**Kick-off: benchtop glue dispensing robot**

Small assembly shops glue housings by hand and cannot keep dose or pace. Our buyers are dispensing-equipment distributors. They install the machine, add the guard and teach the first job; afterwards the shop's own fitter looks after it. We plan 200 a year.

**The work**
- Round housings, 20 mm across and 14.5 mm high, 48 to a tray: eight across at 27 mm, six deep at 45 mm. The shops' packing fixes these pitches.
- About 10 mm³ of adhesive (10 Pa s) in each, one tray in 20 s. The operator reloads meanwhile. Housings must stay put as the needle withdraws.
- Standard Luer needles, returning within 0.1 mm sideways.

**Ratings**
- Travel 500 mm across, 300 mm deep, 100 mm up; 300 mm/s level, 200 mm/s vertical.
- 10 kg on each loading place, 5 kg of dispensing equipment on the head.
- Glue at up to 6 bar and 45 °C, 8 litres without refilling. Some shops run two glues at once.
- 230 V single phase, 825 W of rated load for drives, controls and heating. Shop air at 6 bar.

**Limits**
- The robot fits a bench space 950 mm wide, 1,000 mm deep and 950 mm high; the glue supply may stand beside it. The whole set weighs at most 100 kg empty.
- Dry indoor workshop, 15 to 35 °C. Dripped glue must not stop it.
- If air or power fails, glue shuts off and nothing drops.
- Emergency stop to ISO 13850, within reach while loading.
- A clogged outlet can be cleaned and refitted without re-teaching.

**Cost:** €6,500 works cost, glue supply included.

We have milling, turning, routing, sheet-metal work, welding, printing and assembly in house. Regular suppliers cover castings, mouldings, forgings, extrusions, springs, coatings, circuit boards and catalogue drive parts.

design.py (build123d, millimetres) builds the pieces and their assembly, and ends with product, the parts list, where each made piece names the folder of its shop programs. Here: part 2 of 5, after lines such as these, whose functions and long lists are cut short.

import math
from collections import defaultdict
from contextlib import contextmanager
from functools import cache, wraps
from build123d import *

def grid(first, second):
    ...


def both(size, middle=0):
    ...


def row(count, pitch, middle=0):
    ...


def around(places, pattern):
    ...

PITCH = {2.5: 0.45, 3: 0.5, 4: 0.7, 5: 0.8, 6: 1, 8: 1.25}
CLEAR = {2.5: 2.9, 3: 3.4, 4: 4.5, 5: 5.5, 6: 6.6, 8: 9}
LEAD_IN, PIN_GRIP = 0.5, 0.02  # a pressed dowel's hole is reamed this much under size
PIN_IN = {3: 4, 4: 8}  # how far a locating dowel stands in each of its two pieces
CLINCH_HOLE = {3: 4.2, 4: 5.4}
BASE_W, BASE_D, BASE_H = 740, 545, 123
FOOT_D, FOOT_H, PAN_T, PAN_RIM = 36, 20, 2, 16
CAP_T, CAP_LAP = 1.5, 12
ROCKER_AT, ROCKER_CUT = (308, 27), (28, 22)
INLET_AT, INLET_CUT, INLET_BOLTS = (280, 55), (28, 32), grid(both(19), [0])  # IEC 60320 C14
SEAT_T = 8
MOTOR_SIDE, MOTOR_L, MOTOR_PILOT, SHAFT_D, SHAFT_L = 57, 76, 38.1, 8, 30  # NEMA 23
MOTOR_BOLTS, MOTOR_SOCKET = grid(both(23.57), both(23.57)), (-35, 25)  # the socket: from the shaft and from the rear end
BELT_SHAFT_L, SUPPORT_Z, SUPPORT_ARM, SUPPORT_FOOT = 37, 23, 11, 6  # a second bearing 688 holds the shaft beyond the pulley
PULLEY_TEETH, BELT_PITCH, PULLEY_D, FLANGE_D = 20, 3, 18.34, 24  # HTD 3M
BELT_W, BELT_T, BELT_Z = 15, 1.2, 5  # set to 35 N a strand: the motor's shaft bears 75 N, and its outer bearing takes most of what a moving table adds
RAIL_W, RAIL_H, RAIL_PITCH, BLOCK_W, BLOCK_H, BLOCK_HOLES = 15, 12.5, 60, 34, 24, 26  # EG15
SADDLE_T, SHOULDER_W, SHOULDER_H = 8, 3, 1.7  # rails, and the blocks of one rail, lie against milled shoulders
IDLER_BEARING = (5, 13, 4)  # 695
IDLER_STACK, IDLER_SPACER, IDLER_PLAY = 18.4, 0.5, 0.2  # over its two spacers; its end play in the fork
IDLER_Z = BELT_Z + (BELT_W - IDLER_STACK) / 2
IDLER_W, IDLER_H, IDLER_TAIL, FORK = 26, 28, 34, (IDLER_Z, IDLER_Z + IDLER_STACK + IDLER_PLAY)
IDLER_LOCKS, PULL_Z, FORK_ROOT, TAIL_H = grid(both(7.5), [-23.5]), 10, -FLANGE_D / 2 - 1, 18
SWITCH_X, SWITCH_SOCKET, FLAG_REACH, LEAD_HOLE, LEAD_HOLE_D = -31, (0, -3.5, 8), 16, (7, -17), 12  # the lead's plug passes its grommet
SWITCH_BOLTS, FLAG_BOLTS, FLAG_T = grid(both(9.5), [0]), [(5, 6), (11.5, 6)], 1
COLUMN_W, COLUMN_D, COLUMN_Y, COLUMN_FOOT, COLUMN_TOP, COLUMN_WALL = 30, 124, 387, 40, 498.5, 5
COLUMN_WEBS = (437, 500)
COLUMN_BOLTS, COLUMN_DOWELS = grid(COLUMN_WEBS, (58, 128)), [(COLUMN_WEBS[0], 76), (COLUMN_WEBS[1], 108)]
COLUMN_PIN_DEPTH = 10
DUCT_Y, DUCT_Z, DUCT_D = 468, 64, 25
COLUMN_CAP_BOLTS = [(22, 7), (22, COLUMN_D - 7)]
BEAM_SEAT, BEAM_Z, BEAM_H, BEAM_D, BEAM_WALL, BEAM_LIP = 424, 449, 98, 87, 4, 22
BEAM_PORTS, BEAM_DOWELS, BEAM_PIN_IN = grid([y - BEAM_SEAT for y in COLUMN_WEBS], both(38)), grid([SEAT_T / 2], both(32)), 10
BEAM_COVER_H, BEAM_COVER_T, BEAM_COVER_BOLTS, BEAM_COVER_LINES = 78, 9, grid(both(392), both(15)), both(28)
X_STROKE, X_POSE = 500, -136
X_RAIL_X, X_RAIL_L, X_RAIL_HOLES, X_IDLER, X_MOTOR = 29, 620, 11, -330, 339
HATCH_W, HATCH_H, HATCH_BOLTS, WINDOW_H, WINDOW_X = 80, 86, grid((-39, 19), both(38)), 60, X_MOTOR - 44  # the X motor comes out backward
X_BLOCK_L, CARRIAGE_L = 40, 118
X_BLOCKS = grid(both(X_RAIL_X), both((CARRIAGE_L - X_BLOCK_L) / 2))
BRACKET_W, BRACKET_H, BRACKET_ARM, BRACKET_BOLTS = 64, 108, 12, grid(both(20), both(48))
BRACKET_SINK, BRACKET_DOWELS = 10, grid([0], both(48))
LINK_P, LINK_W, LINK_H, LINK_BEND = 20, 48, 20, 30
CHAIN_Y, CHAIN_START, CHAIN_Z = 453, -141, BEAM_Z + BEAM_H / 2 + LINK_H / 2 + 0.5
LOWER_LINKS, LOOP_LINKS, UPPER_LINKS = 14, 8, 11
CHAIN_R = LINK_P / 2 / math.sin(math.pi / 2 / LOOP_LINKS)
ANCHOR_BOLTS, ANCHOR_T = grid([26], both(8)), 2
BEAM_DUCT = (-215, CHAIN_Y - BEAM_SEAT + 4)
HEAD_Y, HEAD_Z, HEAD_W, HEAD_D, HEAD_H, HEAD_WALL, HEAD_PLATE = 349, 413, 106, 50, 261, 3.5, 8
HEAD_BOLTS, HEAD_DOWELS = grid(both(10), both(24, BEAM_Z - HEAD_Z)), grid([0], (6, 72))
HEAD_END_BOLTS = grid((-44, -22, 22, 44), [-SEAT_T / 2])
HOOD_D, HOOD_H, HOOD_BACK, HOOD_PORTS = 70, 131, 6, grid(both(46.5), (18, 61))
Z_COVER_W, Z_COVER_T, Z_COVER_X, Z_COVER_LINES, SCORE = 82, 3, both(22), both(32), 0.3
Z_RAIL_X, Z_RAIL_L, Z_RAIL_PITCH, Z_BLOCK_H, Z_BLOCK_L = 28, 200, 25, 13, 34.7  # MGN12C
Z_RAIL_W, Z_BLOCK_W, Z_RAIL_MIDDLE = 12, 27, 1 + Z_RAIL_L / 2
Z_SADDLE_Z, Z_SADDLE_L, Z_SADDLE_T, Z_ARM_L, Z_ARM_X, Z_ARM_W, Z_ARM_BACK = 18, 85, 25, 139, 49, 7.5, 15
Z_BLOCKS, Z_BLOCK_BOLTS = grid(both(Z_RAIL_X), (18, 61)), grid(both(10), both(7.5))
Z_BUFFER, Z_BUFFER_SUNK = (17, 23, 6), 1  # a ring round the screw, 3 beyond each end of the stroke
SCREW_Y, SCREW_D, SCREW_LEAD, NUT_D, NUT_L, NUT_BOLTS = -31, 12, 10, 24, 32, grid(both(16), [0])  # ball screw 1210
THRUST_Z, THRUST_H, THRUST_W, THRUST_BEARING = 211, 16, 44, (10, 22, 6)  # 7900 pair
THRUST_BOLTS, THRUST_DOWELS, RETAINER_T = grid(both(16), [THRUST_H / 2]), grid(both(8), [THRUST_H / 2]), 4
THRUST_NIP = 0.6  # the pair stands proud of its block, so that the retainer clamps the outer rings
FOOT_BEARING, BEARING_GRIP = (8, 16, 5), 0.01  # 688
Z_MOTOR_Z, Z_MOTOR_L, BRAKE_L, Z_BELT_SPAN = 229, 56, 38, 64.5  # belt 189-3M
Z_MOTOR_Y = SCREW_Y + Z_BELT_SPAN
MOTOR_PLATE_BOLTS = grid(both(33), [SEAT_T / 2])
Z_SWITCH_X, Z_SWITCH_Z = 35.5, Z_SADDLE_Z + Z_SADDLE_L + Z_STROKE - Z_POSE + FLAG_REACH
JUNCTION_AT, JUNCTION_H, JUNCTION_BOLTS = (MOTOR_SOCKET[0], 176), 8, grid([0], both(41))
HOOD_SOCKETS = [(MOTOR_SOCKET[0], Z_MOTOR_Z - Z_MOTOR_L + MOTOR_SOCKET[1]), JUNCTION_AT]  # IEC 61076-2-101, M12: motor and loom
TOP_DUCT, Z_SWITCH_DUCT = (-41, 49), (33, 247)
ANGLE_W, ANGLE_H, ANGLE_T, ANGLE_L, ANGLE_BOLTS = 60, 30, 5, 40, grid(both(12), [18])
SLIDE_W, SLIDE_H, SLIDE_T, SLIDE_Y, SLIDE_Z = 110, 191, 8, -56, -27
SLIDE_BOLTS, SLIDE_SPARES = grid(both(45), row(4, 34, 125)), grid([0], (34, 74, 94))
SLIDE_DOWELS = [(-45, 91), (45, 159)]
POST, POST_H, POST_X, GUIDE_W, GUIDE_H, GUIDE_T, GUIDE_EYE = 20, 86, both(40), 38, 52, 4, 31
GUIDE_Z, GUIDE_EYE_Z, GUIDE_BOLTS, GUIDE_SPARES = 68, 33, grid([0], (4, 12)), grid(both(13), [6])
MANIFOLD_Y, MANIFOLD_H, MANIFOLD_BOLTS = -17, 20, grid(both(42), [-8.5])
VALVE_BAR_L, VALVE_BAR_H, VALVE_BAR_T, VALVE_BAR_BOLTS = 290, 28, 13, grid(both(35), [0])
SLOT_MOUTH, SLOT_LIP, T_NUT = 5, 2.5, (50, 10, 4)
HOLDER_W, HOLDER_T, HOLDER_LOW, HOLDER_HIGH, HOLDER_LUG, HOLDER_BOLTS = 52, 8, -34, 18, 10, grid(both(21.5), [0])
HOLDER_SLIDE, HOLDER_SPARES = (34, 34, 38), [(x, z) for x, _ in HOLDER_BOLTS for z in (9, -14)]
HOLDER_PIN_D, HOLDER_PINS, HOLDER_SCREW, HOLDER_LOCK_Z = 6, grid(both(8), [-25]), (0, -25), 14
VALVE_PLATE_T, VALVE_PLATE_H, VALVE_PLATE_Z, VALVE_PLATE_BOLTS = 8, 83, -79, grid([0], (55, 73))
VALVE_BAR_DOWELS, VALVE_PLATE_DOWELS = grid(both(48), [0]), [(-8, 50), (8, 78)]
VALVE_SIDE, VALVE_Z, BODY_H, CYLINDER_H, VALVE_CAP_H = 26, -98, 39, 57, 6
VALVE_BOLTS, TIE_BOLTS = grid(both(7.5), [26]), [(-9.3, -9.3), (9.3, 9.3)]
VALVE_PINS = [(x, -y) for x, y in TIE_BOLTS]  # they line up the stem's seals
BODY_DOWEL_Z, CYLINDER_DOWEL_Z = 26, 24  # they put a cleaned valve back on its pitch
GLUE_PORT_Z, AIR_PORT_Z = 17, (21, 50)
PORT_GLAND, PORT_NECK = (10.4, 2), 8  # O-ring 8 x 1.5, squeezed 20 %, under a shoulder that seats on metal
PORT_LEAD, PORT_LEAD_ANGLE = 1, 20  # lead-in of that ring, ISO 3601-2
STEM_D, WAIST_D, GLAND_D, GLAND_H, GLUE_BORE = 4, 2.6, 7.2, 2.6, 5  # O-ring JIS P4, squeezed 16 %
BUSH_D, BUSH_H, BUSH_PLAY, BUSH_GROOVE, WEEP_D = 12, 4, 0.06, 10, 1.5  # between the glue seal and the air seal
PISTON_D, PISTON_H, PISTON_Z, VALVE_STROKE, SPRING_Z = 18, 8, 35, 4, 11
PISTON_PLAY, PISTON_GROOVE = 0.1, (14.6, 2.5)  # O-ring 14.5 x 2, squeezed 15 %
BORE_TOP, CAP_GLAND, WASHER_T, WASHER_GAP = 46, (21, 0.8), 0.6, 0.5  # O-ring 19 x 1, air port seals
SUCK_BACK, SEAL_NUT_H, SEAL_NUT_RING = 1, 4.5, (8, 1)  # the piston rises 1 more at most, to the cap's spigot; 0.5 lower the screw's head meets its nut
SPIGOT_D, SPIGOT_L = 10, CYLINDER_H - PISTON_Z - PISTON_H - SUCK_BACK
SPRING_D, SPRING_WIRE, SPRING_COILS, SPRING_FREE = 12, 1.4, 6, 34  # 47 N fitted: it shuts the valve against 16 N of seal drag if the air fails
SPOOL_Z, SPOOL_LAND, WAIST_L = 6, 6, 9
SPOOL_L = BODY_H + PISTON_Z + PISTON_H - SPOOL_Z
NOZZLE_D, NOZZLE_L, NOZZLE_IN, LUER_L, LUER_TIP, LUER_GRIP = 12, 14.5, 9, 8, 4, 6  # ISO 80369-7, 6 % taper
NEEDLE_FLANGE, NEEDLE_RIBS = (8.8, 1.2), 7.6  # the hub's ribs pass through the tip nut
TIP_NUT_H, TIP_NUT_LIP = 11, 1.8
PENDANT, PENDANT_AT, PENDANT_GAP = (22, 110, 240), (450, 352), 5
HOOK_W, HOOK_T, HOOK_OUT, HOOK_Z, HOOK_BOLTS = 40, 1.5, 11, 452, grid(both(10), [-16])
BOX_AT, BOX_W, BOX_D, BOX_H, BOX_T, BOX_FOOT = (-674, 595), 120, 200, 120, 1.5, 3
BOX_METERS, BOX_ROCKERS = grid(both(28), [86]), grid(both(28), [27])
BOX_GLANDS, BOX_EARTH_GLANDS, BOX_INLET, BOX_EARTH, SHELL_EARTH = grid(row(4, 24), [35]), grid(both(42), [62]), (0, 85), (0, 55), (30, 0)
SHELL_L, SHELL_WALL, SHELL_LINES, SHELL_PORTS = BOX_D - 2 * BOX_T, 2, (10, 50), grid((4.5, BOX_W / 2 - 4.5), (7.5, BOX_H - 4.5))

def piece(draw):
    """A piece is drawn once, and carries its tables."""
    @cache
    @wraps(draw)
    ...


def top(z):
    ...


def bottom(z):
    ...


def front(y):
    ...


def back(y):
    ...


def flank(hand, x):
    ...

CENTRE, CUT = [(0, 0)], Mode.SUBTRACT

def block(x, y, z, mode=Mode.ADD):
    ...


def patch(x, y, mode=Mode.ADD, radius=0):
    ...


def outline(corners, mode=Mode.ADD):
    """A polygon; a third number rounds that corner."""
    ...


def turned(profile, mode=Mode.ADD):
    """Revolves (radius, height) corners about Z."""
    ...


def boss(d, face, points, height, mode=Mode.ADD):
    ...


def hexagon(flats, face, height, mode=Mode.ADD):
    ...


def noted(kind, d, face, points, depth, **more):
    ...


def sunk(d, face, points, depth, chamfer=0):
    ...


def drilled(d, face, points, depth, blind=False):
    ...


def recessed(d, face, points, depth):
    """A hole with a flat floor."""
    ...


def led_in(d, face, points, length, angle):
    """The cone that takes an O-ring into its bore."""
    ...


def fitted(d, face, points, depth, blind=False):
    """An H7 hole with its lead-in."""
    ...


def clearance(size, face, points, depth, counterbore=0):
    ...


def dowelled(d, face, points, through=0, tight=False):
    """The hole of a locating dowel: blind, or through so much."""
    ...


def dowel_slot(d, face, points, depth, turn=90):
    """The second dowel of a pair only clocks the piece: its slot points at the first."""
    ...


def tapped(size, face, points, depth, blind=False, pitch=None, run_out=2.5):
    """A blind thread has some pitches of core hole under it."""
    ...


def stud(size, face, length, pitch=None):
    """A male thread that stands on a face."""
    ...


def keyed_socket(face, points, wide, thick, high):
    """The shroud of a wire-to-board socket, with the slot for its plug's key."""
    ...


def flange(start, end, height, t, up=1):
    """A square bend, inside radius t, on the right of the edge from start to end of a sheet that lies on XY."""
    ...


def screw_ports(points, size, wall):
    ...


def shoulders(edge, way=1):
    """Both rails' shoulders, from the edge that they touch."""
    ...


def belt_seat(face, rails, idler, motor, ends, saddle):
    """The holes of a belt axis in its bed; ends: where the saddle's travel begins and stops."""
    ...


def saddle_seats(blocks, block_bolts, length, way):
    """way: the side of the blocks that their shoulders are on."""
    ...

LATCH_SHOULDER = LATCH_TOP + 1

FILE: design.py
# ---------------------------------------------------------------- bridge

COLUMN_H = COLUMN_TOP - COLUMN_FOOT


def on_column(points):
    return around([(-COLUMN_Y, -COLUMN_FOOT)], points)


BEAM_BOLTS = on_column(around([(BEAM_SEAT, BEAM_Z)], BEAM_PORTS))
BEAM_PINS = on_column(around([(BEAM_SEAT, BEAM_Z)], BEAM_DOWELS))
FOOT_PINS = on_column(COLUMN_DOWELS)
X_PULL = on_column([(BEAM_SEAT - PULL_Z, BEAM_Z)])


def section_column(hand):
    web, rear = (y - COLUMN_Y for y in COLUMN_WEBS)
    inside = (hand * COLUMN_WALL, hand * (COLUMN_W - COLUMN_WALL))
    with BuildSketch() as section:
        patch((0, hand * COLUMN_W), (0, COLUMN_D), radius=1)
        patch(inside, (12, web - 14), CUT, radius=3)
        patch(inside, (web + 7, rear - 7), CUT, radius=3)
    return section.sketch


def column(hand):
    inner, outer = flank(-hand, 0), flank(hand, hand * COLUMN_W)
    run, rise = (second - first for first, second in zip(*FOOT_PINS))
    with BuildPart() as part:
        extrude(section_column(hand), COLUMN_H)
        tapped(8, inner, on_column(COLUMN_BOLTS), 19, blind=True)
        fitted(6 + PIN_GRIP, inner, FOOT_PINS[:1], COLUMN_PIN_DEPTH, blind=True)
        dowel_slot(6, inner, FOOT_PINS[1:], COLUMN_PIN_DEPTH, turn=-hand * math.degrees(math.atan2(rise, run)))
        clearance(6, outer, BEAM_BOLTS, COLUMN_W, counterbore=6.5)
        dowelled(4, outer, BEAM_PINS, COLUMN_W)
        tapped(4, front(0), [(x - hand * BASE_W / 2, BEAM_Z - COLUMN_FOOT + z) for x, z in BEAM_COVER_BOLTS if x * hand > 0], 8.5, blind=True)
        tapped(4, top(COLUMN_H), [(hand * x, y) for x, y in COLUMN_CAP_BOLTS], 8, blind=True)
        if hand < 0:  # the cables' way and the X belt's tension screw
            drilled(DUCT_D, inner, on_column(grid([DUCT_Y], (DUCT_Z, BEAM_Z))), COLUMN_WALL)
            clearance(4, inner, X_PULL, COLUMN_WALL)
            drilled(9, outer, X_PULL, COLUMN_WALL)
        else:
            tapped(4, outer, on_column(around([(PENDANT_AT[0], HOOK_Z)], HOOK_BOLTS))[1:], COLUMN_WALL)
            tapped(4, outer, on_column(around([(PENDANT_AT[0], HOOK_Z)], HOOK_BOLTS))[:1], 8, blind=True)
    return part.part


@piece
def make_left_column():
    return column(-1)


@piece
def make_right_column():
    return column(1)


@piece
def make_column_cap():
    with BuildPart() as part:
        with BuildSketch():
            patch((0, COLUMN_W), (0, COLUMN_D), radius=1)
        extrude(amount=CAP_T)
        clearance(4, top(CAP_T), COLUMN_CAP_BOLTS, CAP_T)
    return part.part


X_RAIL_BOLTS = grid(both(X_RAIL_X), row(X_RAIL_HOLES, RAIL_PITCH))
X_BLOCK_BOLTS = around(X_BLOCKS, grid(both(BLOCK_HOLES / 2), [0]))
X_ENDS = both((X_STROKE + CARRIAGE_L) / 2)
FIXED_ANCHOR_BOLTS = [(CHAIN_START - x, CHAIN_Y - BEAM_SEAT + y) for x, y in ANCHOR_BOLTS]


def section_beam():
    high = BEAM_H / 2
    with BuildSketch() as section:
        outline([(0, -high, 1), (BEAM_D, -high, 3), (BEAM_D, high, 3), (-BEAM_LIP, high, 2), (-BEAM_LIP, high - 2.5), (0, high - 2.5, 0.5)])
        for z in shoulders(X_RAIL_X + RAIL_W / 2):
            patch((-SHOULDER_H, 0), z)
        patch((SEAT_T, BEAM_D - BEAM_WALL), both(high - BEAM_WALL), CUT, radius=2)
        for y, z in BEAM_PORTS:
            wall = SEAT_T - 1 if y < BEAM_D / 2 else BEAM_D - BEAM_WALL + 1
            patch((wall, y + math.copysign(6, y - wall)), (z - math.copysign(6, z), math.copysign(high - 1, z)), radius=1.5)
        screw_ports(BEAM_PORTS, 6, 2)
        with Locations(*grid((-10, 0, 64, 74), [high])):
            Circle(0.8, mode=CUT)
    return section.sketch


@piece
def make_beam():
    roof = top(BEAM_H / 2)
    with BuildPart() as part:
        extrude(Plane.YZ * section_beam(), BASE_W / 2, both=True)
        with BuildSketch(Plane.XZ.offset(-BEAM_D)):
            patch((WINDOW_X, BASE_W / 2 + 10), both(WINDOW_H / 2), radius=5.5)
        extrude(amount=BEAM_WALL, mode=CUT)
        tapped(3, back(BEAM_D), around([(X_MOTOR, 0)], HATCH_BOLTS), 5.5, blind=True)
        drilled(MOTOR_PILOT + 0.1, front(0), [(X_MOTOR, 0)], SEAT_T)
        belt_seat(lambda across, along: front(0)(along, -across), X_RAIL_BOLTS, X_IDLER, X_MOTOR, X_ENDS, CARRIAGE_L)
        tapped(4, roof, FIXED_ANCHOR_BOLTS, BEAM_WALL)
        drilled(DUCT_D, roof, [BEAM_DUCT], BEAM_WALL)
        for hand in (-1, 1):
            tapped(6, flank(hand, hand * BASE_W / 2), BEAM_PORTS, 19, blind=True)
            fitted(4 - PIN_GRIP, flank(hand, hand * BASE_W / 2), BEAM_DOWELS, BEAM_PIN_IN, blind=True)
    return part.part


@piece
def make_motor_hatch():
    end = BASE_W / 2 - X_MOTOR - 0.5
    with BuildPart() as part:
        with BuildSketch():
            patch((end - HATCH_W, end), both(HATCH_H / 2), radius=3)
        extrude(amount=CAP_T)
        clearance(3, top(CAP_T), HATCH_BOLTS, CAP_T)
    return part.part


def section_beam_cover():
    high, face = BEAM_COVER_H / 2, -BEAM_COVER_T
    with BuildSketch() as section:
        outline([(0, -high, 0.5), (0, high, 0.5), (face + 4, high, 2), (face, high - 7, 10), (face, 7 - high, 10), (face + 4, -high, 2)])
        patch((face + 2.5, 5), both(11), CUT, radius=1.5)
        for way in (-1, 1):
            patch((face + 3, 5), (way * 19, way * (high - 5)), CUT, radius=1.5)
        with Locations(*grid([face], BEAM_COVER_LINES)):
            Circle(0.6, mode=CUT)
        fillet([lip for line in BEAM_COVER_LINES for lip in section.vertices().group_by(Axis.X)[0].sort_by_distance((face, line, 0))[:2]], 0.4)
    return section.sketch


@piece
def make_beam_cover():
    with BuildPart() as part:
        extrude(Plane.YZ * section_beam_cover(), BASE_W / 2 + COLUMN_W - 1, both=True)
        clearance(4, front(-BEAM_COVER_T), BEAM_COVER_BOLTS, BEAM_COVER_T)
    return part.part


@piece
def make_carriage():
    wide, ear, end = BEAM_H / 2, BRACKET_H / 2, CARRIAGE_L / 2
    half = [(wide, -end, 3), (wide, -BRACKET_W / 2 - 4, 6), (ear, -BRACKET_W / 2 + 1, 3), (ear, BRACKET_W / 2 - 1, 3), (wide, BRACKET_W / 2 + 4, 6), (wide, end, 3)]
    with BuildPart() as part:
        with BuildSketch():
            outline(half + [(-x, -y, r) for x, y, r in half])
        extrude(amount=SADDLE_T)
        saddle_seats(X_BLOCKS, X_BLOCK_BOLTS, CARRIAGE_L, 1)
        dowelled(4, top(SADDLE_T), [(z, x) for x, z in BRACKET_DOWELS], SADDLE_T, tight=True)
        tapped(5, top(SADDLE_T), [(z, x) for x, z in BRACKET_BOLTS], SADDLE_T)
    return part.part


BRACKET_D = BEAM_SEAT - BLOCK_H - SADDLE_T - HEAD_Y


@piece
def make_head_bracket():  # it reaches over and under the beam's cover
    with BuildPart() as part:
        with BuildSketch(Plane.XZ):
            RectangleRounded(BRACKET_W, BRACKET_H, 2)
        extrude(amount=-BRACKET_D)
        block(both(BRACKET_W), (BRACKET_ARM, BRACKET_D), both(BRACKET_H / 2 - BRACKET_ARM), CUT)
        clearance(5, front(0), BRACKET_BOLTS, BRACKET_D, counterbore=BRACKET_SINK)
        dowelled(4, back(BRACKET_D), BRACKET_DOWELS)
        dowelled(4, front(0), around([(0, HEAD_Z - BEAM_Z)], HEAD_DOWELS), tight=True)
        tapped(5, front(0), around([(0, HEAD_Z - BEAM_Z)], HEAD_BOLTS), BRACKET_ARM)
    return part.part


@piece
def make_pendant_hook():
    bend = 2 * HOOK_T
    with BuildPart() as part:
        block((bend, HOOK_OUT - bend), both(HOOK_W / 2), (0, HOOK_T))
        flange((bend, HOOK_W / 2), (bend, -HOOK_W / 2), 24, HOOK_T, up=-1)
        flange((HOOK_OUT - bend, -HOOK_W / 2), (HOOK_OUT - bend, HOOK_W / 2), 12, HOOK_T)
        clearance(4, flank(1, HOOK_T), HOOK_BOLTS, HOOK_T)
    return part.part


# ---------------------------------------------------------------- head

Z_RAIL_BOLTS = grid(both(Z_RAIL_X), row(8, Z_RAIL_PITCH, Z_RAIL_MIDDLE))
Z_SHOULDERS, Z_SHOULDER_END = shoulders(Z_RAIL_X - Z_RAIL_W / 2, -1), Z_RAIL_MIDDLE + Z_RAIL_L / 2
HOOD_Z = HEAD_H - HOOD_H
ANGLE_X = CHAIN_START + (LOWER_LINKS - UPPER_LINKS) * LINK_P - ANCHOR_BOLTS[0][0] - X_POSE
ANGLE_Z = CHAIN_Z + 2 * CHAIN_R + LINK_H / 2 + 0.5 - HEAD_Z
POST_Y = HOOD_D + 1 + POST / 2


def channel(depth, back_wall):
    """The open section of the head's housings, from the outside of its back."""
    half = [(HEAD_W / 2, 0, 1), (HEAD_W / 2, depth, 1), (HEAD_W / 2 - HEAD_WALL, depth, 1), (HEAD_W / 2 - HEAD_WALL, back_wall, 2)]
    return half + [(-x, y, r) for x, y, r in reversed(half)]


def section_z_housing():
    with BuildSketch() as section:
        outline([(x, -y, r) for x, y, r in channel(HEAD_D, SEAT_T)])
        for x in Z_SHOULDERS:
            patch(x, (-SEAT_T - SHOULDER_H, -SEAT_T))
        with Locations(*grid(both(HEAD_W / 2), [9 - HEAD_D])):
            Circle(0.7, mode=CUT)
    return section.sketch


@piece
def make_z_housing():
    seat = front(-SEAT_T)
    with BuildPart() as part:
        extrude(section_z_housing(), HEAD_H)
        block(both(Z_RAIL_X), (-SEAT_T - SHOULDER_H, -SEAT_T), (Z_SHOULDER_END, HEAD_H), CUT)
        with BuildSketch(Plane.XZ):  # the belt's way
            patch(both(14), (Z_MOTOR_Z + SEAT_T + 1, HEAD_H + 10), radius=5.5)
        extrude(amount=SEAT_T, mode=CUT)
        tapped(3, seat, Z_RAIL_BOLTS + around([(Z_SWITCH_X, Z_SWITCH_Z)], SWITCH_BOLTS) + around([JUNCTION_AT], JUNCTION_BOLTS), SEAT_T)
        clearance(5, seat, HEAD_BOLTS, SEAT_T, counterbore=5)
        dowelled(4, back(0), HEAD_DOWELS, SEAT_T)
        dowelled(4, back(0), around([(0, THRUST_Z)], THRUST_DOWELS), SEAT_T, tight=True)
        clearance(4, seat, around([(0, THRUST_Z)], THRUST_BOLTS) + around([(0, Z_MOTOR_Z)], MOTOR_PLATE_BOLTS), SEAT_T)
        drilled(LEAD_HOLE_D, seat, [Z_SWITCH_DUCT], SEAT_T)
        for end in (bottom(0), top(HEAD_H)):
            tapped(4, end, HEAD_END_BOLTS, 10, blind=True)
    return part.part


def section_z_hood():
    with BuildSketch() as section:
        outline([(x, HOOD_D - y, r) for x, y, r in channel(HOOD_D, HOOD_BACK)])
        screw_ports(HOOD_PORTS, 4, 2.5)
    return section.sketch


@piece
def make_z_hood():
    with BuildPart() as part:
        extrude(section_z_hood(), HOOD_H)
        for end in (bottom(0), top(HOOD_H)):
            tapped(4, end, HOOD_PORTS, 10, blind=True)
        tapped(4, back(HOOD_D), around([(ANGLE_X, ANGLE_Z - HOOD_Z)], ANGLE_BOLTS), HOOD_BACK)
        tapped(12, back(HOOD_D), around([(0, -HOOD_Z)], HOOD_SOCKETS), HOOD_BACK, pitch=1)
    return part.part


@piece
def make_hood_floor():
    with BuildPart() as part:
        with BuildSketch():
            patch(both(HEAD_W / 2), (0, HOOD_D), radius=1)
            with Locations(*grid(row(6, 11), [HOOD_D / 2])):
                SlotOverall(44, 4, rotation=90, mode=CUT)
        extrude(amount=CAP_T)
        clearance(4, top(CAP_T), HOOD_PORTS, CAP_T)
    return part.part


@piece
def make_z_foot():
    with BuildPart() as part:
        with BuildSketch():
            patch(both(HEAD_W / 2), (-HEAD_D, 0), radius=1)
        extrude(amount=-HEAD_PLATE)
        recessed(Z_BUFFER[1], top(0), [(0, SCREW_Y)], Z_BUFFER_SUNK)
        fitted(FOOT_BEARING[1], top(-Z_BUFFER_SUNK), [(0, SCREW_Y)], FOOT_BEARING[2] + 0.6, blind=True)  # this bearing floats
        drilled(13, top(0), [(0, SCREW_Y)], HEAD_PLATE)
        clearance(4, bottom(-HEAD_PLATE), HEAD_END_BOLTS, HEAD_PLATE)
        tapped(3, front(-HEAD_D), grid(Z_COVER_X, [-HEAD_PLATE / 2]), 7, blind=True)
    return part.part


@piece
def make_z_top():
    face = top(HEAD_PLATE)
    with BuildPart() as part:
        with BuildSketch():
            patch(both(HEAD_W / 2), (-HEAD_D, POST_Y + POST / 2), radius=1)
        extrude(amount=HEAD_PLATE)
        clearance(4, face, HEAD_END_BOLTS + HOOD_PORTS, HEAD_PLATE, counterbore=4.2)
        clearance(5, face, grid(POST_X, [POST_Y]), HEAD_PLATE)
        tapped(4, face, around([(0, MANIFOLD_Y)], MANIFOLD_BOLTS), HEAD_PLATE)
        drilled(LEAD_HOLE_D, face, [TOP_DUCT], HEAD_PLATE)
        tapped(3, front(-HEAD_D), grid(Z_COVER_X, [HEAD_PLATE / 2]), 7, blind=True)
    return part.part


Z_COVER_BOLTS = grid(Z_COVER_X, (-HEAD_PLATE / 2, HEAD_H + HEAD_PLATE / 2))


@piece
def make_z_cover():
    with BuildPart() as part:
        with BuildSketch():
            patch(both(Z_COVER_W / 2), (-HEAD_PLATE, HEAD_H + HEAD_PLATE), radius=1)
        extrude(amount=Z_COVER_T)
        for x in Z_COVER_LINES:
            block(both(SCORE / 2, x), (-HEAD_PLATE, HEAD_H + HEAD_PLATE), (Z_COVER_T - SCORE, Z_COVER_T), CUT)
        clearance(3, top(Z_COVER_T), Z_COVER_BOLTS, Z_COVER_T)
    return part.part


@piece
def make_thrust_block():
    (_, outside, width), high, rear = THRUST_BEARING, THRUST_H - THRUST_NIP, -SEAT_T - SCREW_Y
    with BuildPart() as part:
        with BuildSketch():
            patch(both(THRUST_W / 2), (-14, rear), radius=1)
        extrude(amount=high)
        fitted(outside, top(high), CENTRE, 2 * width - THRUST_NIP, blind=True)
        drilled(18, top(high), CENTRE, high)
        recessed(Z_BUFFER[1], bottom(0), CENTRE, Z_BUFFER_SUNK)
        tapped(3, top(high), NUT_BOLTS, 7, blind=True)
        tapped(4, back(rear), THRUST_BOLTS, 10, blind=True)
        dowelled(4, back(rear), THRUST_DOWELS)
    return part.part


@piece
def make_bearing_retainer():
    with BuildPart() as part:
        with BuildSketch():
            RectangleRounded(THRUST_W, 28, 3)
        extrude(amount=RETAINER_T)
        drilled(18, top(RETAINER_T), CENTRE, RETAINER_T)
        clearance(3, top(RETAINER_T), NUT_BOLTS, RETAINER_T)
    return part.part


@piece
def make_motor_plate():  # the slots tension the belt
    with BuildPart() as part:
        with BuildSketch():
            patch(both(39), (0, HOOD_D - HOOD_BACK - 1), radius=2)
            with Locations((0, Z_MOTOR_Y)):
                SlotCenterToCenter(2, MOTOR_PILOT + 0.1, rotation=90, mode=CUT)
                with Locations(*MOTOR_BOLTS):
                    SlotCenterToCenter(2, CLEAR[4], rotation=90, mode=CUT)
            patch((-50, -34), (TOP_DUCT[1] - 10, TOP_DUCT[1] + 7), CUT, radius=5.5)
        extrude(amount=SEAT_T)
        tapped(4, front(0), MOTOR_PLATE_BOLTS, 10, blind=True)
    return part.part


Z_SADDLE_Y = -SEAT_T - Z_BLOCK_H  # its back, on the blocks
Z_SADDLE_BOLTS = around(Z_BLOCKS, Z_BLOCK_BOLTS)
Z_FLAG_BOLTS = [(Z_SWITCH_X - x, Z_SADDLE_L - y) for x, y in FLAG_BOLTS]
NUT_Y = SCREW_Y - Z_SADDLE_Y


@piece
def make_z_saddle():
    inner, arm_front = Z_ARM_X - Z_ARM_W, SLIDE_Y - Z_SADDLE_Y
    half = [(Z_ARM_X, 0, 1), (Z_ARM_X, Z_ARM_L, 1), (inner, Z_ARM_L, 1), (inner, Z_SADDLE_L, 7.5)]
    with BuildPart() as part:
        with BuildSketch(Plane.XZ):
            outline(half + [(-x, z, r) for x, z, r in reversed(half)])
        extrude(amount=-arm_front)
        block(both(inner), (arm_front, -Z_SADDLE_T), (0, Z_ARM_L), CUT)
        block(both(Z_ARM_X), (-Z_ARM_BACK, 0), (Z_SADDLE_L + 8, Z_ARM_L), CUT)
        block((-13, Z_RAIL_X - Z_BLOCK_W / 2), (0, 6), (0, Z_SADDLE_L))  # the right blocks lie against this spine
        fitted(NUT_D, top(Z_SADDLE_L), [(0, NUT_Y)], NUT_L + 1, blind=True)
        drilled(SCREW_D + 2, top(Z_SADDLE_L), [(0, NUT_Y)], Z_SADDLE_L)
        tapped(4, top(Z_SADDLE_L), around([(0, NUT_Y)], NUT_BOLTS), 10, blind=True)
        clearance(3, front(-Z_SADDLE_T), Z_SADDLE_BOLTS, Z_SADDLE_T, counterbore=Z_SADDLE_T - 7)
        tapped(3, front(-Z_SADDLE_T), Z_FLAG_BOLTS, 6, blind=True)
        tapped(4, front(arm_front), around([(0, SLIDE_Z - Z_SADDLE_Z)], SLIDE_BOLTS), 9.5, blind=True)
        dowelled(3, front(arm_front), around([(0, SLIDE_Z - Z_SADDLE_Z)], SLIDE_DOWELS), tight=True)
    return part.part


VALVE_BAR_PINS = around([(0, VALVE_BAR_H / 2)], VALVE_BAR_DOWELS)


@piece
def make_slide_plate():
    with BuildPart() as part:
        with BuildSketch(Plane.XZ):
            patch(both(SLIDE_W / 2), (0, SLIDE_H), radius=4)
        extrude(amount=SLIDE_T)
        clearance(4, front(-SLIDE_T), SLIDE_BOLTS, SLIDE_T, counterbore=4.2)
        tapped(4, front(-SLIDE_T), SLIDE_SPARES, SLIDE_T)
        clearance(4, back(0), around([(0, VALVE_BAR_H / 2)], VALVE_BAR_BOLTS), SLIDE_T, counterbore=4)
        dowelled(3, back(0), SLIDE_DOWELS)
        dowelled(3, front(-SLIDE_T), VALVE_BAR_PINS[:1])
        dowel_slot(3, front(-SLIDE_T), VALVE_BAR_PINS[1:], PIN_IN[3] + LEAD_IN, turn=0)
    return part.part


MOVING_ANCHOR_BOLTS = [(0, CHAIN_Y - HEAD_Y - HOOD_D + y) for _, y in ANCHOR_BOLTS]


@piece
def make_chain_bracket():  # stock angle 60 x 30 x 5
    with BuildPart() as part:
        with BuildSketch(Plane.YZ):
            patch((0, ANGLE_W), (0, ANGLE_T))
            patch((0, ANGLE_T), (0, ANGLE_H))
        extrude(amount=ANGLE_L / 2, both=True)
        clearance(4, back(ANGLE_T), ANGLE_BOLTS, ANGLE_T)
        tapped(4, top(ANGLE_T), MOVING_ANCHOR_BOLTS, ANGLE_T)
    return part.part


def section_hose_post():  # T-slot profile 20 x 20, slot 6
    with BuildSketch() as section:
        RectangleRounded(POST, POST, 1.5)
        Circle(2.1, mode=CUT)
        with PolarLocations(0, 4):
            outline([(4, -2.8), (6.6, -5.4), (8.2, -5.4), (8.2, -3.1), (11, -3.1), (11, 3.1), (8.2, 3.1), (8.2, 5.4), (6.6, 5.4), (4, 2.8)], CUT)
    return section.sketch


@piece
def make_hose_post():
    with BuildPart() as part:
        extrude(section_hose_post(), POST_H)
        tapped(5, bottom(0), CENTRE, 12, blind=True)
        tapped(4, front(-4), around([(0, GUIDE_Z)], GUIDE_BOLTS), 8)
    return part.part


@piece
def make_hose_guide():
    with BuildPart() as part:
        with BuildSketch():
            patch(both(GUIDE_W / 2), (-3, GUIDE_H + 2), radius=3)
        extrude(amount=GUIDE_T)
        drilled(GUIDE_EYE, top(GUIDE_T), [(0, GUIDE_EYE_Z + 1)], GUIDE_T)
        clearance(4, top(GUIDE_T), GUIDE_BOLTS, GUIDE_T)
        tapped(4, top(GUIDE_T), GUIDE_SPARES, GUIDE_T)
    return part.part


# ---------------------------------------------------------------- valve bar, holders and valves

def section_valve_bar():
    _, wide, thick = T_NUT
    with BuildSketch() as section:
        patch((0, VALVE_BAR_T), both(VALVE_BAR_H / 2), radius=0.8)
        patch((-1, SLOT_LIP + 1), both(SLOT_MOUTH / 2), CUT)
        patch((SLOT_LIP, SLOT_LIP + thick + 0.4), both(wide / 2 + 0.3), CUT)
    return section.sketch


@piece
def make_valve_bar():
    with BuildPart() as part:
        extrude(Plane.YZ * section_valve_bar(), VALVE_BAR_L / 2, both=True)
        tapped(4, back(VALVE_BAR_T), VALVE_BAR_BOLTS, VALVE_BAR_T - SLOT_LIP - T_NUT[2] - 0.4)
        dowelled(3, back(VALVE_BAR_T), VALVE_BAR_DOWELS, tight=True)
    return part.part


@piece
def make_slot_nut():
    length, wide, thick = T_NUT
    with BuildPart() as part:
        with BuildSketch():
            RectangleRounded(length, wide, 1)
        extrude(amount=thick)
        tapped(3, top(thick), HOLDER_BOLTS, thick)
    return part.part


@piece
def make_holder_base():
    wide, deep, _ = HOLDER_SLIDE
    with BuildPart() as part:
        block(both(HOLDER_W / 2), (-HOLDER_T, 0), (HOLDER_LOW, HOLDER_HIGH))
        block(both(wide / 2), (-HOLDER_T - deep + 2, 0), (HOLDER_HIGH - HOLDER_LUG, HOLDER_HIGH))
        block(both(HOLDER_W / 2), (0, 8), (VALVE_BAR_H / 2, HOLDER_HIGH))  # it rides on the bar's top edge
        clearance(3, front(-HOLDER_T), HOLDER_BOLTS + HOLDER_SPARES, HOLDER_T)
        fitted(HOLDER_PIN_D - PIN_GRIP, top(HOLDER_HIGH), HOLDER_PINS, HOLDER_LUG)
        clearance(4, top(HOLDER_HIGH), [HOLDER_SCREW], HOLDER_LUG)
    return part.part


HOLDER_FRONT = -HOLDER_T - 1 - HOLDER_SLIDE[1]


@piece
def make_holder_slide():
    wide, deep, high = HOLDER_SLIDE
    pin_x, pin_y = HOLDER_PINS[1]
    with BuildPart() as part:
        with BuildSketch():
            patch(both(wide / 2), (HOLDER_FRONT, HOLDER_FRONT + deep), radius=1)
        extrude(amount=high)
        fitted(HOLDER_PIN_D + 0.03, top(high), HOLDER_PINS, high)
        tapped(4, top(high), [HOLDER_SCREW], 16, blind=True)
        tapped(4, flank(1, wide / 2), [(pin_y, HOLDER_LOCK_Z)], wide / 2 - pin_x)
        tapped(4, front(HOLDER_FRONT), around([(0, VALVE_PLATE_Z - HOLDER_LOW)], VALVE_PLATE_BOLTS), 9.5, blind=True)
        dowelled(3, front(HOLDER_FRONT), around([(0, VALVE_PLATE_Z - HOLDER_LOW)], VALVE_PLATE_DOWELS), tight=True)
    return part.part

@piece
def make_valve_plate():
    face, valve = front(-VALVE_PLATE_T), VALVE_Z - VALVE_PLATE_Z
    with BuildPart() as part:
        with BuildSketch(Plane.XZ):
            patch(both(VALVE_SIDE / 2), (0, VALVE_PLATE_H), radius=2)
        extrude(amount=VALVE_PLATE_T)
        clearance(4, face, VALVE_PLATE_BOLTS, VALVE_PLATE_T, counterbore=4.2)
        tapped(4, face, around([(0, valve)], VALVE_BOLTS), VALVE_PLATE_T)
        dowelled(3, face, [(0, valve + BODY_DOWEL_Z), *VALVE_PLATE_DOWELS], VALVE_PLATE_T)
        dowel_slot(3, face, [(0, valve + BODY_H + CYLINDER_DOWEL_Z)], PIN_IN[3] + LEAD_IN)
    return part.part


def section_valve():
    with BuildSketch() as section:
        Rectangle(VALVE_SIDE, VALVE_SIDE)
        chamfer(section.vertices(), 2.5)
    return section.sketch


@piece
def make_fluid_body():
    port, inlet, (gland, deep) = flank(1, VALVE_SIDE / 2), [(0, GLUE_PORT_Z)], PORT_GLAND
    with BuildPart() as part:
        block(both(VALVE_SIDE / 2), both(VALVE_SIDE / 2), (0, BODY_H))
        drilled(GLUE_BORE, top(BODY_H), CENTRE, BODY_H)
        recessed(GLAND_D, top(BODY_H), CENTRE, GLAND_H)
        for face, at in ((bottom(0), CENTRE), (port, inlet)):
            recessed(gland, face, at, deep)
            led_in(gland, face, at, PORT_LEAD, PORT_LEAD_ANGLE)
            tapped(10, face, at, NOZZLE_IN - 1.4, blind=True, pitch=1, run_out=1.6)
        recessed(GLAND_D, bottom(0), CENTRE, NOZZLE_IN + GLAND_H)
        drilled(3, port, inlet, VALVE_SIDE / 2 - 1)
        dowelled(3, top(BODY_H), VALVE_PINS, tight=True)
        dowelled(3, back(VALVE_SIDE / 2), [(0, BODY_DOWEL_Z)], tight=True)
        tapped(3, top(BODY_H), TIE_BOLTS, 8, blind=True)
        clearance(4, front(-VALVE_SIDE / 2), VALVE_BOLTS, VALVE_SIDE, counterbore=2)
    return part.part


@piece
def make_valve_cylinder():
    mouth = top(CYLINDER_H)
    with BuildPart() as part:
        extrude(section_valve(), CYLINDER_H)
        recessed(CAP_GLAND[0], mouth, CENTRE, CAP_GLAND[1])
        recessed(PISTON_D + 2 * LEAD_IN, mouth, CENTRE, CYLINDER_H - BORE_TOP)  # the piston's seal passes the upper port untouched
        fitted(PISTON_D, top(BORE_TOP), CENTRE, BORE_TOP - PISTON_Z + VALVE_STROKE, blind=True)
        recessed(SPRING_D + 1, mouth, CENTRE, CYLINDER_H - SPRING_Z)
        drilled(STEM_D + 0.2, bottom(0), CENTRE, SPRING_Z)
        fitted(3 + PIN_GRIP, bottom(0), VALVE_PINS, 5, blind=True)
        dowelled(3, back(VALVE_SIDE / 2), [(0, CYLINDER_DOWEL_Z)], tight=True)
        recessed(BUSH_D, bottom(0), CENTRE, BUSH_H)
        recessed(GLAND_D, bottom(0), CENTRE, BUSH_H + GLAND_H)
        drilled(WEEP_D, flank(-1, -VALVE_SIDE / 2), [(0, BUSH_H / 2)], (VALVE_SIDE - BUSH_GROOVE) / 2)  # a worn seal weeps here
        for end in (bottom(0), mouth):
            clearance(3, end, TIE_BOLTS, CYLINDER_H / 2)
        tapped(5, flank(1, VALVE_SIDE / 2), grid([0], AIR_PORT_Z), 7.5)
    return part.part


@piece
def make_valve_cap():
    with BuildPart() as part:
        extrude(section_valve(), VALVE_CAP_H)
        boss(SPIGOT_D, bottom(0), CENTRE, SPIGOT_L)
        clearance(3, top(VALVE_CAP_H), TIE_BOLTS, VALVE_CAP_H)
        recessed(CLEAR[5], bottom(-SPIGOT_L), CENTRE, SPIGOT_L - 4)
        tapped(5, top(VALVE_CAP_H), CENTRE, VALVE_CAP_H + 4)
    return part.part


@piece
def make_stem_bush():  # it backs both stem seals and vents the room between them
    r, (low, high) = (BUSH_D - BUSH_PLAY) / 2, both(WEEP_D / 2, BUSH_H / 2)
    with BuildPart() as part:
        turned([(0, 0), (r, 0), (r, low), (BUSH_GROOVE / 2, low), (BUSH_GROOVE / 2, high), (r, high), (r, BUSH_H - LEAD_IN), (r - LEAD_IN, BUSH_H), (0, BUSH_H)])
        drilled(STEM_D + 0.1, top(BUSH_H), CENTRE, BUSH_H)
        drilled(1, flank(-1, -BUSH_GROOVE / 2), [(0, BUSH_H / 2)], BUSH_GROOVE / 2)
    return part.part


@piece
def make_piston():
    r, (groove, wide) = (PISTON_D - PISTON_PLAY) / 2, PISTON_GROOVE
    low, high = both(wide / 2, PISTON_H / 2)
    with BuildPart() as part:
        turned([(0, 0), (r - LEAD_IN, 0), (r, LEAD_IN), (r, low), (groove / 2, low), (groove / 2, high), (r, high),
                (r, PISTON_H - LEAD_IN), (r - LEAD_IN, PISTON_H), (0, PISTON_H)])
        tapped(3, top(PISTON_H), CENTRE, PISTON_H)
    return part.part


SPOOL_RAMP = 1.5
SPOOL_NOSE = [(1.5, 0), (STEM_D / 2, 0.9), (STEM_D / 2, SPOOL_LAND), (WAIST_D / 2, SPOOL_LAND + SPOOL_RAMP),
              (WAIST_D / 2, SPOOL_LAND + WAIST_L - SPOOL_RAMP), (STEM_D / 2, SPOOL_LAND + WAIST_L)]
SPOOL_RELIEF = (2.3, 1.1)


@piece
def make_spool():  # its waist opens the lower O-ring; as it rises, its nose sucks the glue back
    shoulder, (relief, wide) = SPOOL_L - PISTON_H, SPOOL_RELIEF
    with BuildPart() as part:
        turned([(0, 0), *SPOOL_NOSE, (STEM_D / 2, shoulder), (relief / 2, shoulder), (relief / 2, shoulder + wide), (1.5, shoulder + wide),
                (1.5, SPOOL_L - 0.4), (1.1, SPOOL_L), (0, SPOOL_L)])
        noted("stud", 3, top(shoulder + wide), CENTRE, wide - PISTON_H, pitch=PITCH[3])
    return part.part


@piece
def make_valve_spring():
    with BuildPart() as part:
        boss(SPRING_D, top(0), CENTRE, PISTON_Z - SPRING_Z)
        boss(SPRING_D - 2 * SPRING_WIRE, top(0), CENTRE, PISTON_Z - SPRING_Z, CUT)
    return part.part


LUER_ROOT = LUER_TIP + 0.06 * LUER_L
NOZZLE_BORE, NOZZLE_ROOM, NOZZLE_FLATS, NOZZLE_COLLAR, NOZZLE_SEAT = 2, 16, 11, 7.5, 2
NOZZLE_NOSE = [(4, NOZZLE_IN), (4.4, NOZZLE_IN - 0.4), (4.4, NOZZLE_IN - 1.6), (5, NOZZLE_IN - 2.2)]


@piece
def make_nozzle():
    neck, wide = PORT_NECK / 2, PORT_GLAND[1]
    with BuildPart() as part:
        turned([(0, NOZZLE_IN), *NOZZLE_NOSE, (5, wide), (neck, wide), (neck, 0), (NOZZLE_D / 2, 0), (NOZZLE_D / 2, -NOZZLE_COLLAR),
                (neck, -NOZZLE_COLLAR), (neck, -NOZZLE_COLLAR - wide), (5, -NOZZLE_COLLAR - wide), (5, LEAD_IN - NOZZLE_L), (5 - LEAD_IN, -NOZZLE_L),
                (LUER_ROOT / 2, -NOZZLE_L, 0.4), (LUER_TIP / 2, -NOZZLE_L - LUER_L), (0, -NOZZLE_L - LUER_L)])
        noted("stud", 10, top(wide), CENTRE, wide - NOZZLE_NOSE[2][1], pitch=1)
        noted("stud", 10, bottom(-NOZZLE_COLLAR - wide), CENTRE, NOZZLE_COLLAR + wide - NOZZLE_L, pitch=1)
        drilled(GLUE_BORE, top(NOZZLE_IN), CENTRE, NOZZLE_ROOM, blind=True)
        drilled(NOZZLE_BORE, bottom(-NOZZLE_L - LUER_L), CENTRE, LUER_L + NOZZLE_L + NOZZLE_IN - NOZZLE_ROOM)
        for hand in (-1, 1):  # spanner flats
            block((hand * NOZZLE_FLATS / 2, hand * NOZZLE_D), both(NOZZLE_D), (-NOZZLE_L, -NOZZLE_SEAT), CUT)
    return part.part


TIP_NUT_CONE, TIP_NUT_THREAD = 1.5, 7


@piece
def make_tip_nut():  # its lip draws the needle's flange onto the Luer cone
    r = NOZZLE_D / 2
    with BuildPart() as part:
        turned([(0, 0), (r - TIP_NUT_CONE, 0), (r, TIP_NUT_CONE), (r, TIP_NUT_H), (0, TIP_NUT_H)])
        tapped(10, top(TIP_NUT_H), CENTRE, TIP_NUT_THREAD, blind=True, pitch=1, run_out=TIP_NUT_H - TIP_NUT_LIP - TIP_NUT_THREAD)
        drilled(NEEDLE_RIBS + 0.2, bottom(0), CENTRE, TIP_NUT_LIP)
    return part.part


# ---------------------------------------------------------------- heater box

BOX_BOLTS = [(hand * x, z) for hand in (-1, 1) for x, z in SHELL_PORTS]


@piece
def make_heater_tray():
    bend, wide = 2 * BOX_T, BOX_W / 2
    with BuildPart() as part:
        with BuildSketch():
            patch(both(wide), (bend, BOX_D - bend))
        extrude(amount=BOX_T)
        flange((-wide, bend), (wide, bend), BOX_H, BOX_T)
        flange((wide, BOX_D - bend), (-wide, BOX_D - bend), BOX_H, BOX_T)
        with BuildSketch(Plane.XZ):
            with Locations(*BOX_METERS):  # DIN 48 x 48
                Rectangle(45, 45)
            with Locations(*BOX_ROCKERS):
                RectangleRounded(*ROCKER_CUT, 2)
        extrude(amount=-BOX_T, mode=CUT)
        with BuildSketch(Plane.XZ.offset(-BOX_D)):
            with Locations(BOX_INLET):
                RectangleRounded(*INLET_CUT, 2)
        extrude(amount=BOX_T, mode=CUT)
        drilled(12.2, back(BOX_D), BOX_GLANDS + BOX_EARTH_GLANDS, BOX_T)
        drilled(CLINCH_HOLE[3], back(BOX_D), around([BOX_INLET], INLET_BOLTS), BOX_T)
        drilled(4, back(BOX_D), [BOX_EARTH], BOX_T)
        for end in (front(0), back(BOX_D)):
            clearance(3, end, BOX_BOLTS, BOX_T)
    return part.part


def section_heater_hood():
    with BuildSketch() as section:
        patch((0.1, BOX_W / 2), (2 * BOX_T, BOX_H), radius=0.8)
        patch((-BOX_W, BOX_W / 2 - SHELL_WALL), (2 * BOX_T + SHELL_WALL, BOX_H - SHELL_WALL), CUT, radius=3)
        screw_ports(SHELL_PORTS, 3, 1.8)
        with Locations(*grid(SHELL_LINES, [BOX_H])):
            Circle(0.6, mode=CUT)
    return section.sketch


@piece
def make_heater_hood():  # one of two halves that meet in the middle
    with BuildPart() as part:
        extrude(Plane.XZ * section_heater_hood(), SHELL_L / 2, both=True)
        drilled(4, bottom(2 * BOX_T), [SHELL_EARTH], SHELL_WALL)
        for end in (front(-SHELL_L / 2), back(SHELL_L / 2)):
            tapped(3, end, SHELL_PORTS, 8, blind=True)
    return part.part


# ---------------------------------------------------------------- standard parts

@piece
def make_screw(size, length):  # ISO 4762
    head, key = {3: (5.5, 2.5), 4: (7, 3), 5: (8.5, 4), 6: (10, 5), 8: (13, 6)}[size]
    r, tip = size / 2, 0.1 * size
    with BuildPart() as part:
        turned([(0, -length), (r - tip, -length), (r, tip - length), (r, 0), (head / 2, 0), (head / 2, size - tip), (head / 2 - tip, size), (0, size)])
        hexagon(key, top(size), -0.55 * size, CUT)
    return part.part


@piece
def make_button_screw(size, length):  # ISO 7380
    head, key = {2.5: (4.7, 1.5), 3: (5.7, 2), 4: (7.6, 2.5), 5: (9.5, 3)}[size]
    r, tip, high = size / 2, 0.1 * size, 0.55 * size
    with BuildPart() as part:
        turned([(0, -length), (r - tip, -length), (r, tip - length), (r, 0), (head / 2, 0), (head / 2, 0.15 * high), (0.42 * head, 0.62 * high), (0.25 * head, high), (0, high)])
        hexagon(key, top(high), -0.6 * high, CUT)
    return part.part


@piece
def make_set_screw(size, length):  # ISO 4026
    with BuildPart() as part:
        turned([(0, -length), (0.39 * size, -length), (size / 2, 0.12 * size - length), (size / 2, 0), (0, 0)])
        hexagon(size / 2, top(0), -2, CUT)
    return part.part


@piece
def make_thumb_screw(size, length, capstan=False):  # DIN 464, small head
    with BuildPart() as part:
        turned([(0, 0), (0.75 * size, 0), (0.75 * size, 4), (size + 2, 4), (size + 2, 7.5), (size + 1.5, 8), (0, 8)])
        with PolarLocations(size + 2.1, 20):
            boss(1, top(4), CENTRE, 4, CUT)
        if capstan:  # a 2 mm pin turns it from above where fingers have no room
            with PolarLocations(0, 6):
                boss(2, flank(1, 2), [(0, 6)], size + 1, CUT)
        stud(size, bottom(0), length)
    return part.part


@piece
def make_shoulder_screw():
    with BuildPart() as part:
        boss(4, top(0), CENTRE, LATCH_SHOULDER)
        boss(7, top(LATCH_SHOULDER), CENTRE, 3)
        hexagon(2, top(LATCH_SHOULDER + 3), -1.5, CUT)
        stud(3, bottom(0), 7)
    return part.part


@piece
def make_ring(bore, outside, high):
    with BuildPart() as part:
        boss(outside, top(0), CENTRE, high)
        boss(bore, top(0), CENTRE, high, CUT)
    return part.part


@piece
def make_nut(size, flats, high, pitch):
    with BuildPart() as part:
        hexagon(flats, top(0), high)
        tapped(size, top(high), CENTRE, high, pitch=pitch)
    return part.part


@piece
def make_seal_nut():  # it seats on metal round its ring, which the thread cuts into
    with BuildPart() as part:
        hexagon(10, top(0), SEAL_NUT_H)
        sunk(SEAL_NUT_RING[0], bottom(0), CENTRE, SEAL_NUT_RING[1])
        tapped(5, top(SEAL_NUT_H), CENTRE, SEAL_NUT_H - SEAL_NUT_RING[1])
    return part.part


@piece
def make_clinch_nut(size):
    (body, high), shank = {3: (6.3, 1.5), 4: (7.9, 2)}[size], CLINCH_HOLE[size]
    with BuildPart() as part:
        turned([(size / 2, -0.9), (shank / 2, -0.9), (shank / 2, 0), (body / 2, 0), (body / 2, high), (size / 2, high)])
    return part.part


@piece
def make_pin(d, length):  # ISO 2338
    r, tip = d / 2, 0.1 * d
    with BuildPart() as part:
        turned([(0, 0), (r - tip, 0), (r, tip), (r, length - tip), (r - tip, length), (0, length)])
    return part.part


@piece
def make_o_ring(bore, cord):
    with BuildPart() as part:
        Torus((bore + cord) / 2, cord / 2)
    return part.part


@piece
def make_foot():
    with BuildPart() as part:
        turned([(0, 0), (FOOT_D / 2, 0), (FOOT_D / 2 - 2, FOOT_H, 3), (0, FOOT_H)])
        stud(8, bottom(0), 10)
    return part.part


@piece
def make_pad():
    with BuildPart() as part:
        turned([(0, -BOX_FOOT), (4.2, -BOX_FOOT), (5, 0), (0, 0)])
    return part.part


@piece
def make_gland():
    with BuildPart() as part:
        hexagon(15, top(0), 3.5)
        turned([(0, 3.5), (6, 3.5), (6, 5.5), (8.3, 5.5), (8.3, 17), (6, 22), (0, 22)])
        stud(12, bottom(0), 8, 1.5)
        sunk(6, top(22), CENTRE, 30)
    return part.part


@piece
def make_grommet(bore, hole, wall):  # in a thick wall it is a flanged bush from each side
    inner, r, lip = bore / 2, hole / 2, 1.2
    with BuildPart() as part:
        turned([(inner, lip), (r + 1, lip), (r + 1, 0), (r, 0), (r, -wall), (r + 1, -wall), (r + 1, -wall - lip), (inner, -wall - lip)])
    return part.part


# ---------------------------------------------------------------- bought drive parts

@piece
def make_rail(length, count):
    with BuildPart() as part:
        block(both(RAIL_W / 2), both(length / 2), (0, RAIL_H))
        for hand in (-1, 1):
            block((hand * (RAIL_W / 2 - 1.5), hand * RAIL_W), both(length), (5.5, 9), CUT)
        drilled(CLEAR[4], top(RAIL_H), grid([0], row(count, RAIL_PITCH)), RAIL_H)
        recessed(7.5, top(RAIL_H), grid([0], row(count, RAIL_PITCH)), 5.3)
    return part.part


@piece
def make_rail_block(length, rows):
    with BuildPart() as part:
        block(both(BLOCK_W / 2), both(length / 2), (4.5, BLOCK_H))
        block(both(RAIL_W / 2 + 0.05), both(length), (8.95, RAIL_H + 0.3), CUT)
        block(both(RAIL_W / 2 - 1.45), both(length), (0, RAIL_H), CUT)
        block(both(RAIL_W / 2 + 0.05), both(length), (0, 5.55), CUT)
        tapped(4, top(BLOCK_H), grid(both(BLOCK_HOLES / 2), row(rows, BLOCK_HOLES)), 6)
    return part.part


@piece
def make_z_rail():
    with BuildPart() as part:
        block(both(Z_RAIL_W / 2), both(Z_RAIL_L / 2), (0, 8))
        for hand in (-1, 1):
            block((hand * 5.2, hand * 7), both(Z_RAIL_L), (4.5, 6.5), CUT)
        drilled(3.5, top(8), grid([0], row(8, Z_RAIL_PITCH)), 8)
        recessed(6, top(8), grid([0], row(8, Z_RAIL_PITCH)), 4.5)
    return part.part


@piece
def make_z_block():
    with BuildPart() as part:
        block(both(Z_BLOCK_W / 2), both(Z_BLOCK_L / 2), (3, Z_BLOCK_H))
        block(both(6.05), both(Z_BLOCK_L), (6.45, 8.3), CUT)
        block(both(5.25), both(Z_BLOCK_L), (0, 8), CUT)
        block(both(6.05), both(Z_BLOCK_L), (0, 4.55), CUT)
        tapped(3, top(Z_BLOCK_H), Z_BLOCK_BOLTS, 3.5)
    return part.part


def motor_socket(length):
    return 0, MOTOR_SOCKET[0], MOTOR_SOCKET[1] - length


@piece
def make_stator(length):
    with BuildPart() as part:
        with BuildSketch():
            RectangleRounded(MOTOR_SIDE, MOTOR_SIDE, 4)
        extrude(amount=-length)
        with BuildSketch(Plane.XY.offset(-6)):
            with PolarLocations(MOTOR_SIDE / 2 * math.sqrt(2), 4, start_angle=45):
                Circle(11)
        extrude(amount=6 - length, mode=CUT)
        boss(MOTOR_PILOT, top(0), CENTRE, 1.6)
        _, y, z = motor_socket(length)
        block((0, 8), both(6.5, y), both(8, z))
        keyed_socket(flank(-1, 0), [(y, z)], 10, 16, 7)
        sunk(SHAFT_D + 0.1, top(1.6), CENTRE, length - 3)
        tapped(4, top(0), MOTOR_BOLTS, 6)
    return part.part


SHAFT_FLAT = SHAFT_D / 2 - 0.5


@piece
def make_rotor(length=SHAFT_L):  # a longer shaft has a bearing's seat beyond the pulley
    with BuildPart() as part:
        turned([(0, -50), (SHAFT_D / 2, -50), (SHAFT_D / 2, length - LEAD_IN), (SHAFT_D / 2 - LEAD_IN, length), (0, length)])
        block((SHAFT_FLAT, SHAFT_D), both(SHAFT_D), (4, SHAFT_L), CUT)
        if length > SHAFT_L:
            boss(SHAFT_D + BEARING_GRIP, top(SEAT_T + SUPPORT_Z), CENTRE, FOOT_BEARING[2])
    return part.part


@piece
def make_brake():
    with BuildPart() as part:
        turned([(0, 0), (27, 0), (27, -BRAKE_L, 3), (0, -BRAKE_L)])
    return part.part


def toothed_wheel(low, high):
    """Teeth between two flanges, for a belt that lies BELT_Z above the origin."""
    inner = (BELT_Z - 0.4, BELT_Z + BELT_W + 0.4)
    turned([(0, low), (FLANGE_D / 2, low), (FLANGE_D / 2, inner[0]), (PULLEY_D / 2, inner[0]), (PULLEY_D / 2, inner[1]),
            (FLANGE_D / 2, inner[1]), (FLANGE_D / 2, high), (0, high)])
    with PolarLocations(PULLEY_D / 2 - 0.3, PULLEY_TEETH):
        boss(1.9, top(inner[0]), CENTRE, inner[1] - inner[0], CUT)


HUB_D, HUB_Z, PULLEY_TOP = 18, -4, SHAFT_L - SEAT_T


@piece
def make_pulley():
    with BuildPart() as part:
        toothed_wheel(3, PULLEY_TOP)
        boss(HUB_D, top(HUB_Z), CENTRE, 3 - HUB_Z)
        sunk(SHAFT_D + 0.02, bottom(HUB_Z), CENTRE, PULLEY_TOP - HUB_Z, LEAD_IN)
        tapped(4, flank(1, HUB_D / 2), [(0, -0.5)], HUB_D / 2 - 2)
    return part.part


@piece
def make_idler():
    with BuildPart() as part:
        toothed_wheel(IDLER_Z + IDLER_SPACER, IDLER_Z + IDLER_STACK - IDLER_SPACER)
        sunk(IDLER_BEARING[1] + 0.1, top(FORK[1]), CENTRE, FORK[1])
    return part.part


@piece
def make_idler_bearings():  # with the spacers of their inner rings
    bore, outside, width = IDLER_BEARING
    with BuildPart() as part:
        boss(bore + 2, top(0), CENTRE, IDLER_STACK)
        for face in (top(IDLER_SPACER), bottom(IDLER_STACK - IDLER_SPACER)):
            boss(outside, face, CENTRE, width)
        boss(bore + 0.01, top(0), CENTRE, IDLER_STACK, CUT)
    return part.part


@piece
def make_belt(span):  # drawn without its teeth
    with BuildPart() as part:
        with BuildSketch(Plane.XY.offset(BELT_Z)):
            SlotCenterToCenter(span, PULLEY_D + 2 * BELT_T, rotation=90)
            SlotCenterToCenter(span, PULLEY_D, rotation=90, mode=CUT)
        extrude(amount=BELT_W)
    return part.part


THRUST_TOP = THRUST_Z + THRUST_H
Z_PULLEY_Z = Z_MOTOR_Z + SEAT_T


@piece
def make_ball_screw():
    seat, end, r = THRUST_BEARING[0] / 2, Z_PULLEY_Z + PULLEY_TOP, SHAFT_D / 2
    shoulder, low, foot = THRUST_TOP - 2 * THRUST_BEARING[2], -Z_BUFFER_SUNK - FOOT_BEARING[2], (FOOT_BEARING[0] + BEARING_GRIP / 2) / 2
    thread = THRUST_TOP - 1  # it runs out into a relief inside the bearing, so that the nut clamps the inner rings
    with BuildPart() as part:
        turned([(0, low), (r - LEAD_IN, low), (foot, low + LEAD_IN), (foot, -Z_BUFFER_SUNK), (5, -Z_BUFFER_SUNK), (SCREW_D / 2, 0), (SCREW_D / 2, shoulder), (seat, shoulder),
                (seat, thread - 1.5), (4.2, thread - 1.5), (4.2, THRUST_TOP), (r, THRUST_TOP), (r, end - LEAD_IN), (r - LEAD_IN, end), (0, end)])
        stud(10, top(thread), Z_PULLEY_Z + HUB_Z - thread, 1)
        block((SHAFT_FLAT, SHAFT_D), both(SHAFT_D), (Z_PULLEY_Z + HUB_Z, end), CUT)
    return part.part


NUT_FLANGE = 10


@piece
def make_ball_nut():
    with BuildPart() as part:
        with BuildSketch():
            Circle(20)
            Rectangle(40, 30, mode=Mode.INTERSECT)
        extrude(amount=NUT_FLANGE)
        turned([(0, 0), (NUT_D / 2 - 0.01, 0), (NUT_D / 2 - 0.01, LEAD_IN - NUT_L), (NUT_D / 2 - LEAD_IN, -NUT_L), (0, -NUT_L)])
        sunk(SCREW_D + 0.1, top(NUT_FLANGE), CENTRE, NUT_FLANGE + NUT_L)
        clearance(4, top(NUT_FLANGE), NUT_BOLTS, NUT_FLANGE)
    return part.part


@piece
def make_lock_nut():
    with BuildPart() as part:
        boss(14, top(0), CENTRE, 2.5)
        hexagon(14, top(2.5), 3)
        tapped(10, top(5.5), CENTRE, 5.5, pitch=1)
    return part.part


@piece
def make_home_switch():
    with BuildPart() as part:
        block(both(13), both(3.5), (0, 4))
        block(both(6), both(3.5), (0, 22))
        block(both(2.5), both(4), (11, 22), CUT)
        keyed_socket(front(SWITCH_SOCKET[1]), [SWITCH_SOCKET[::2]], 10, 5.4, 4)
        drilled(3.2, top(4), SWITCH_BOLTS, 4)
    return part.part
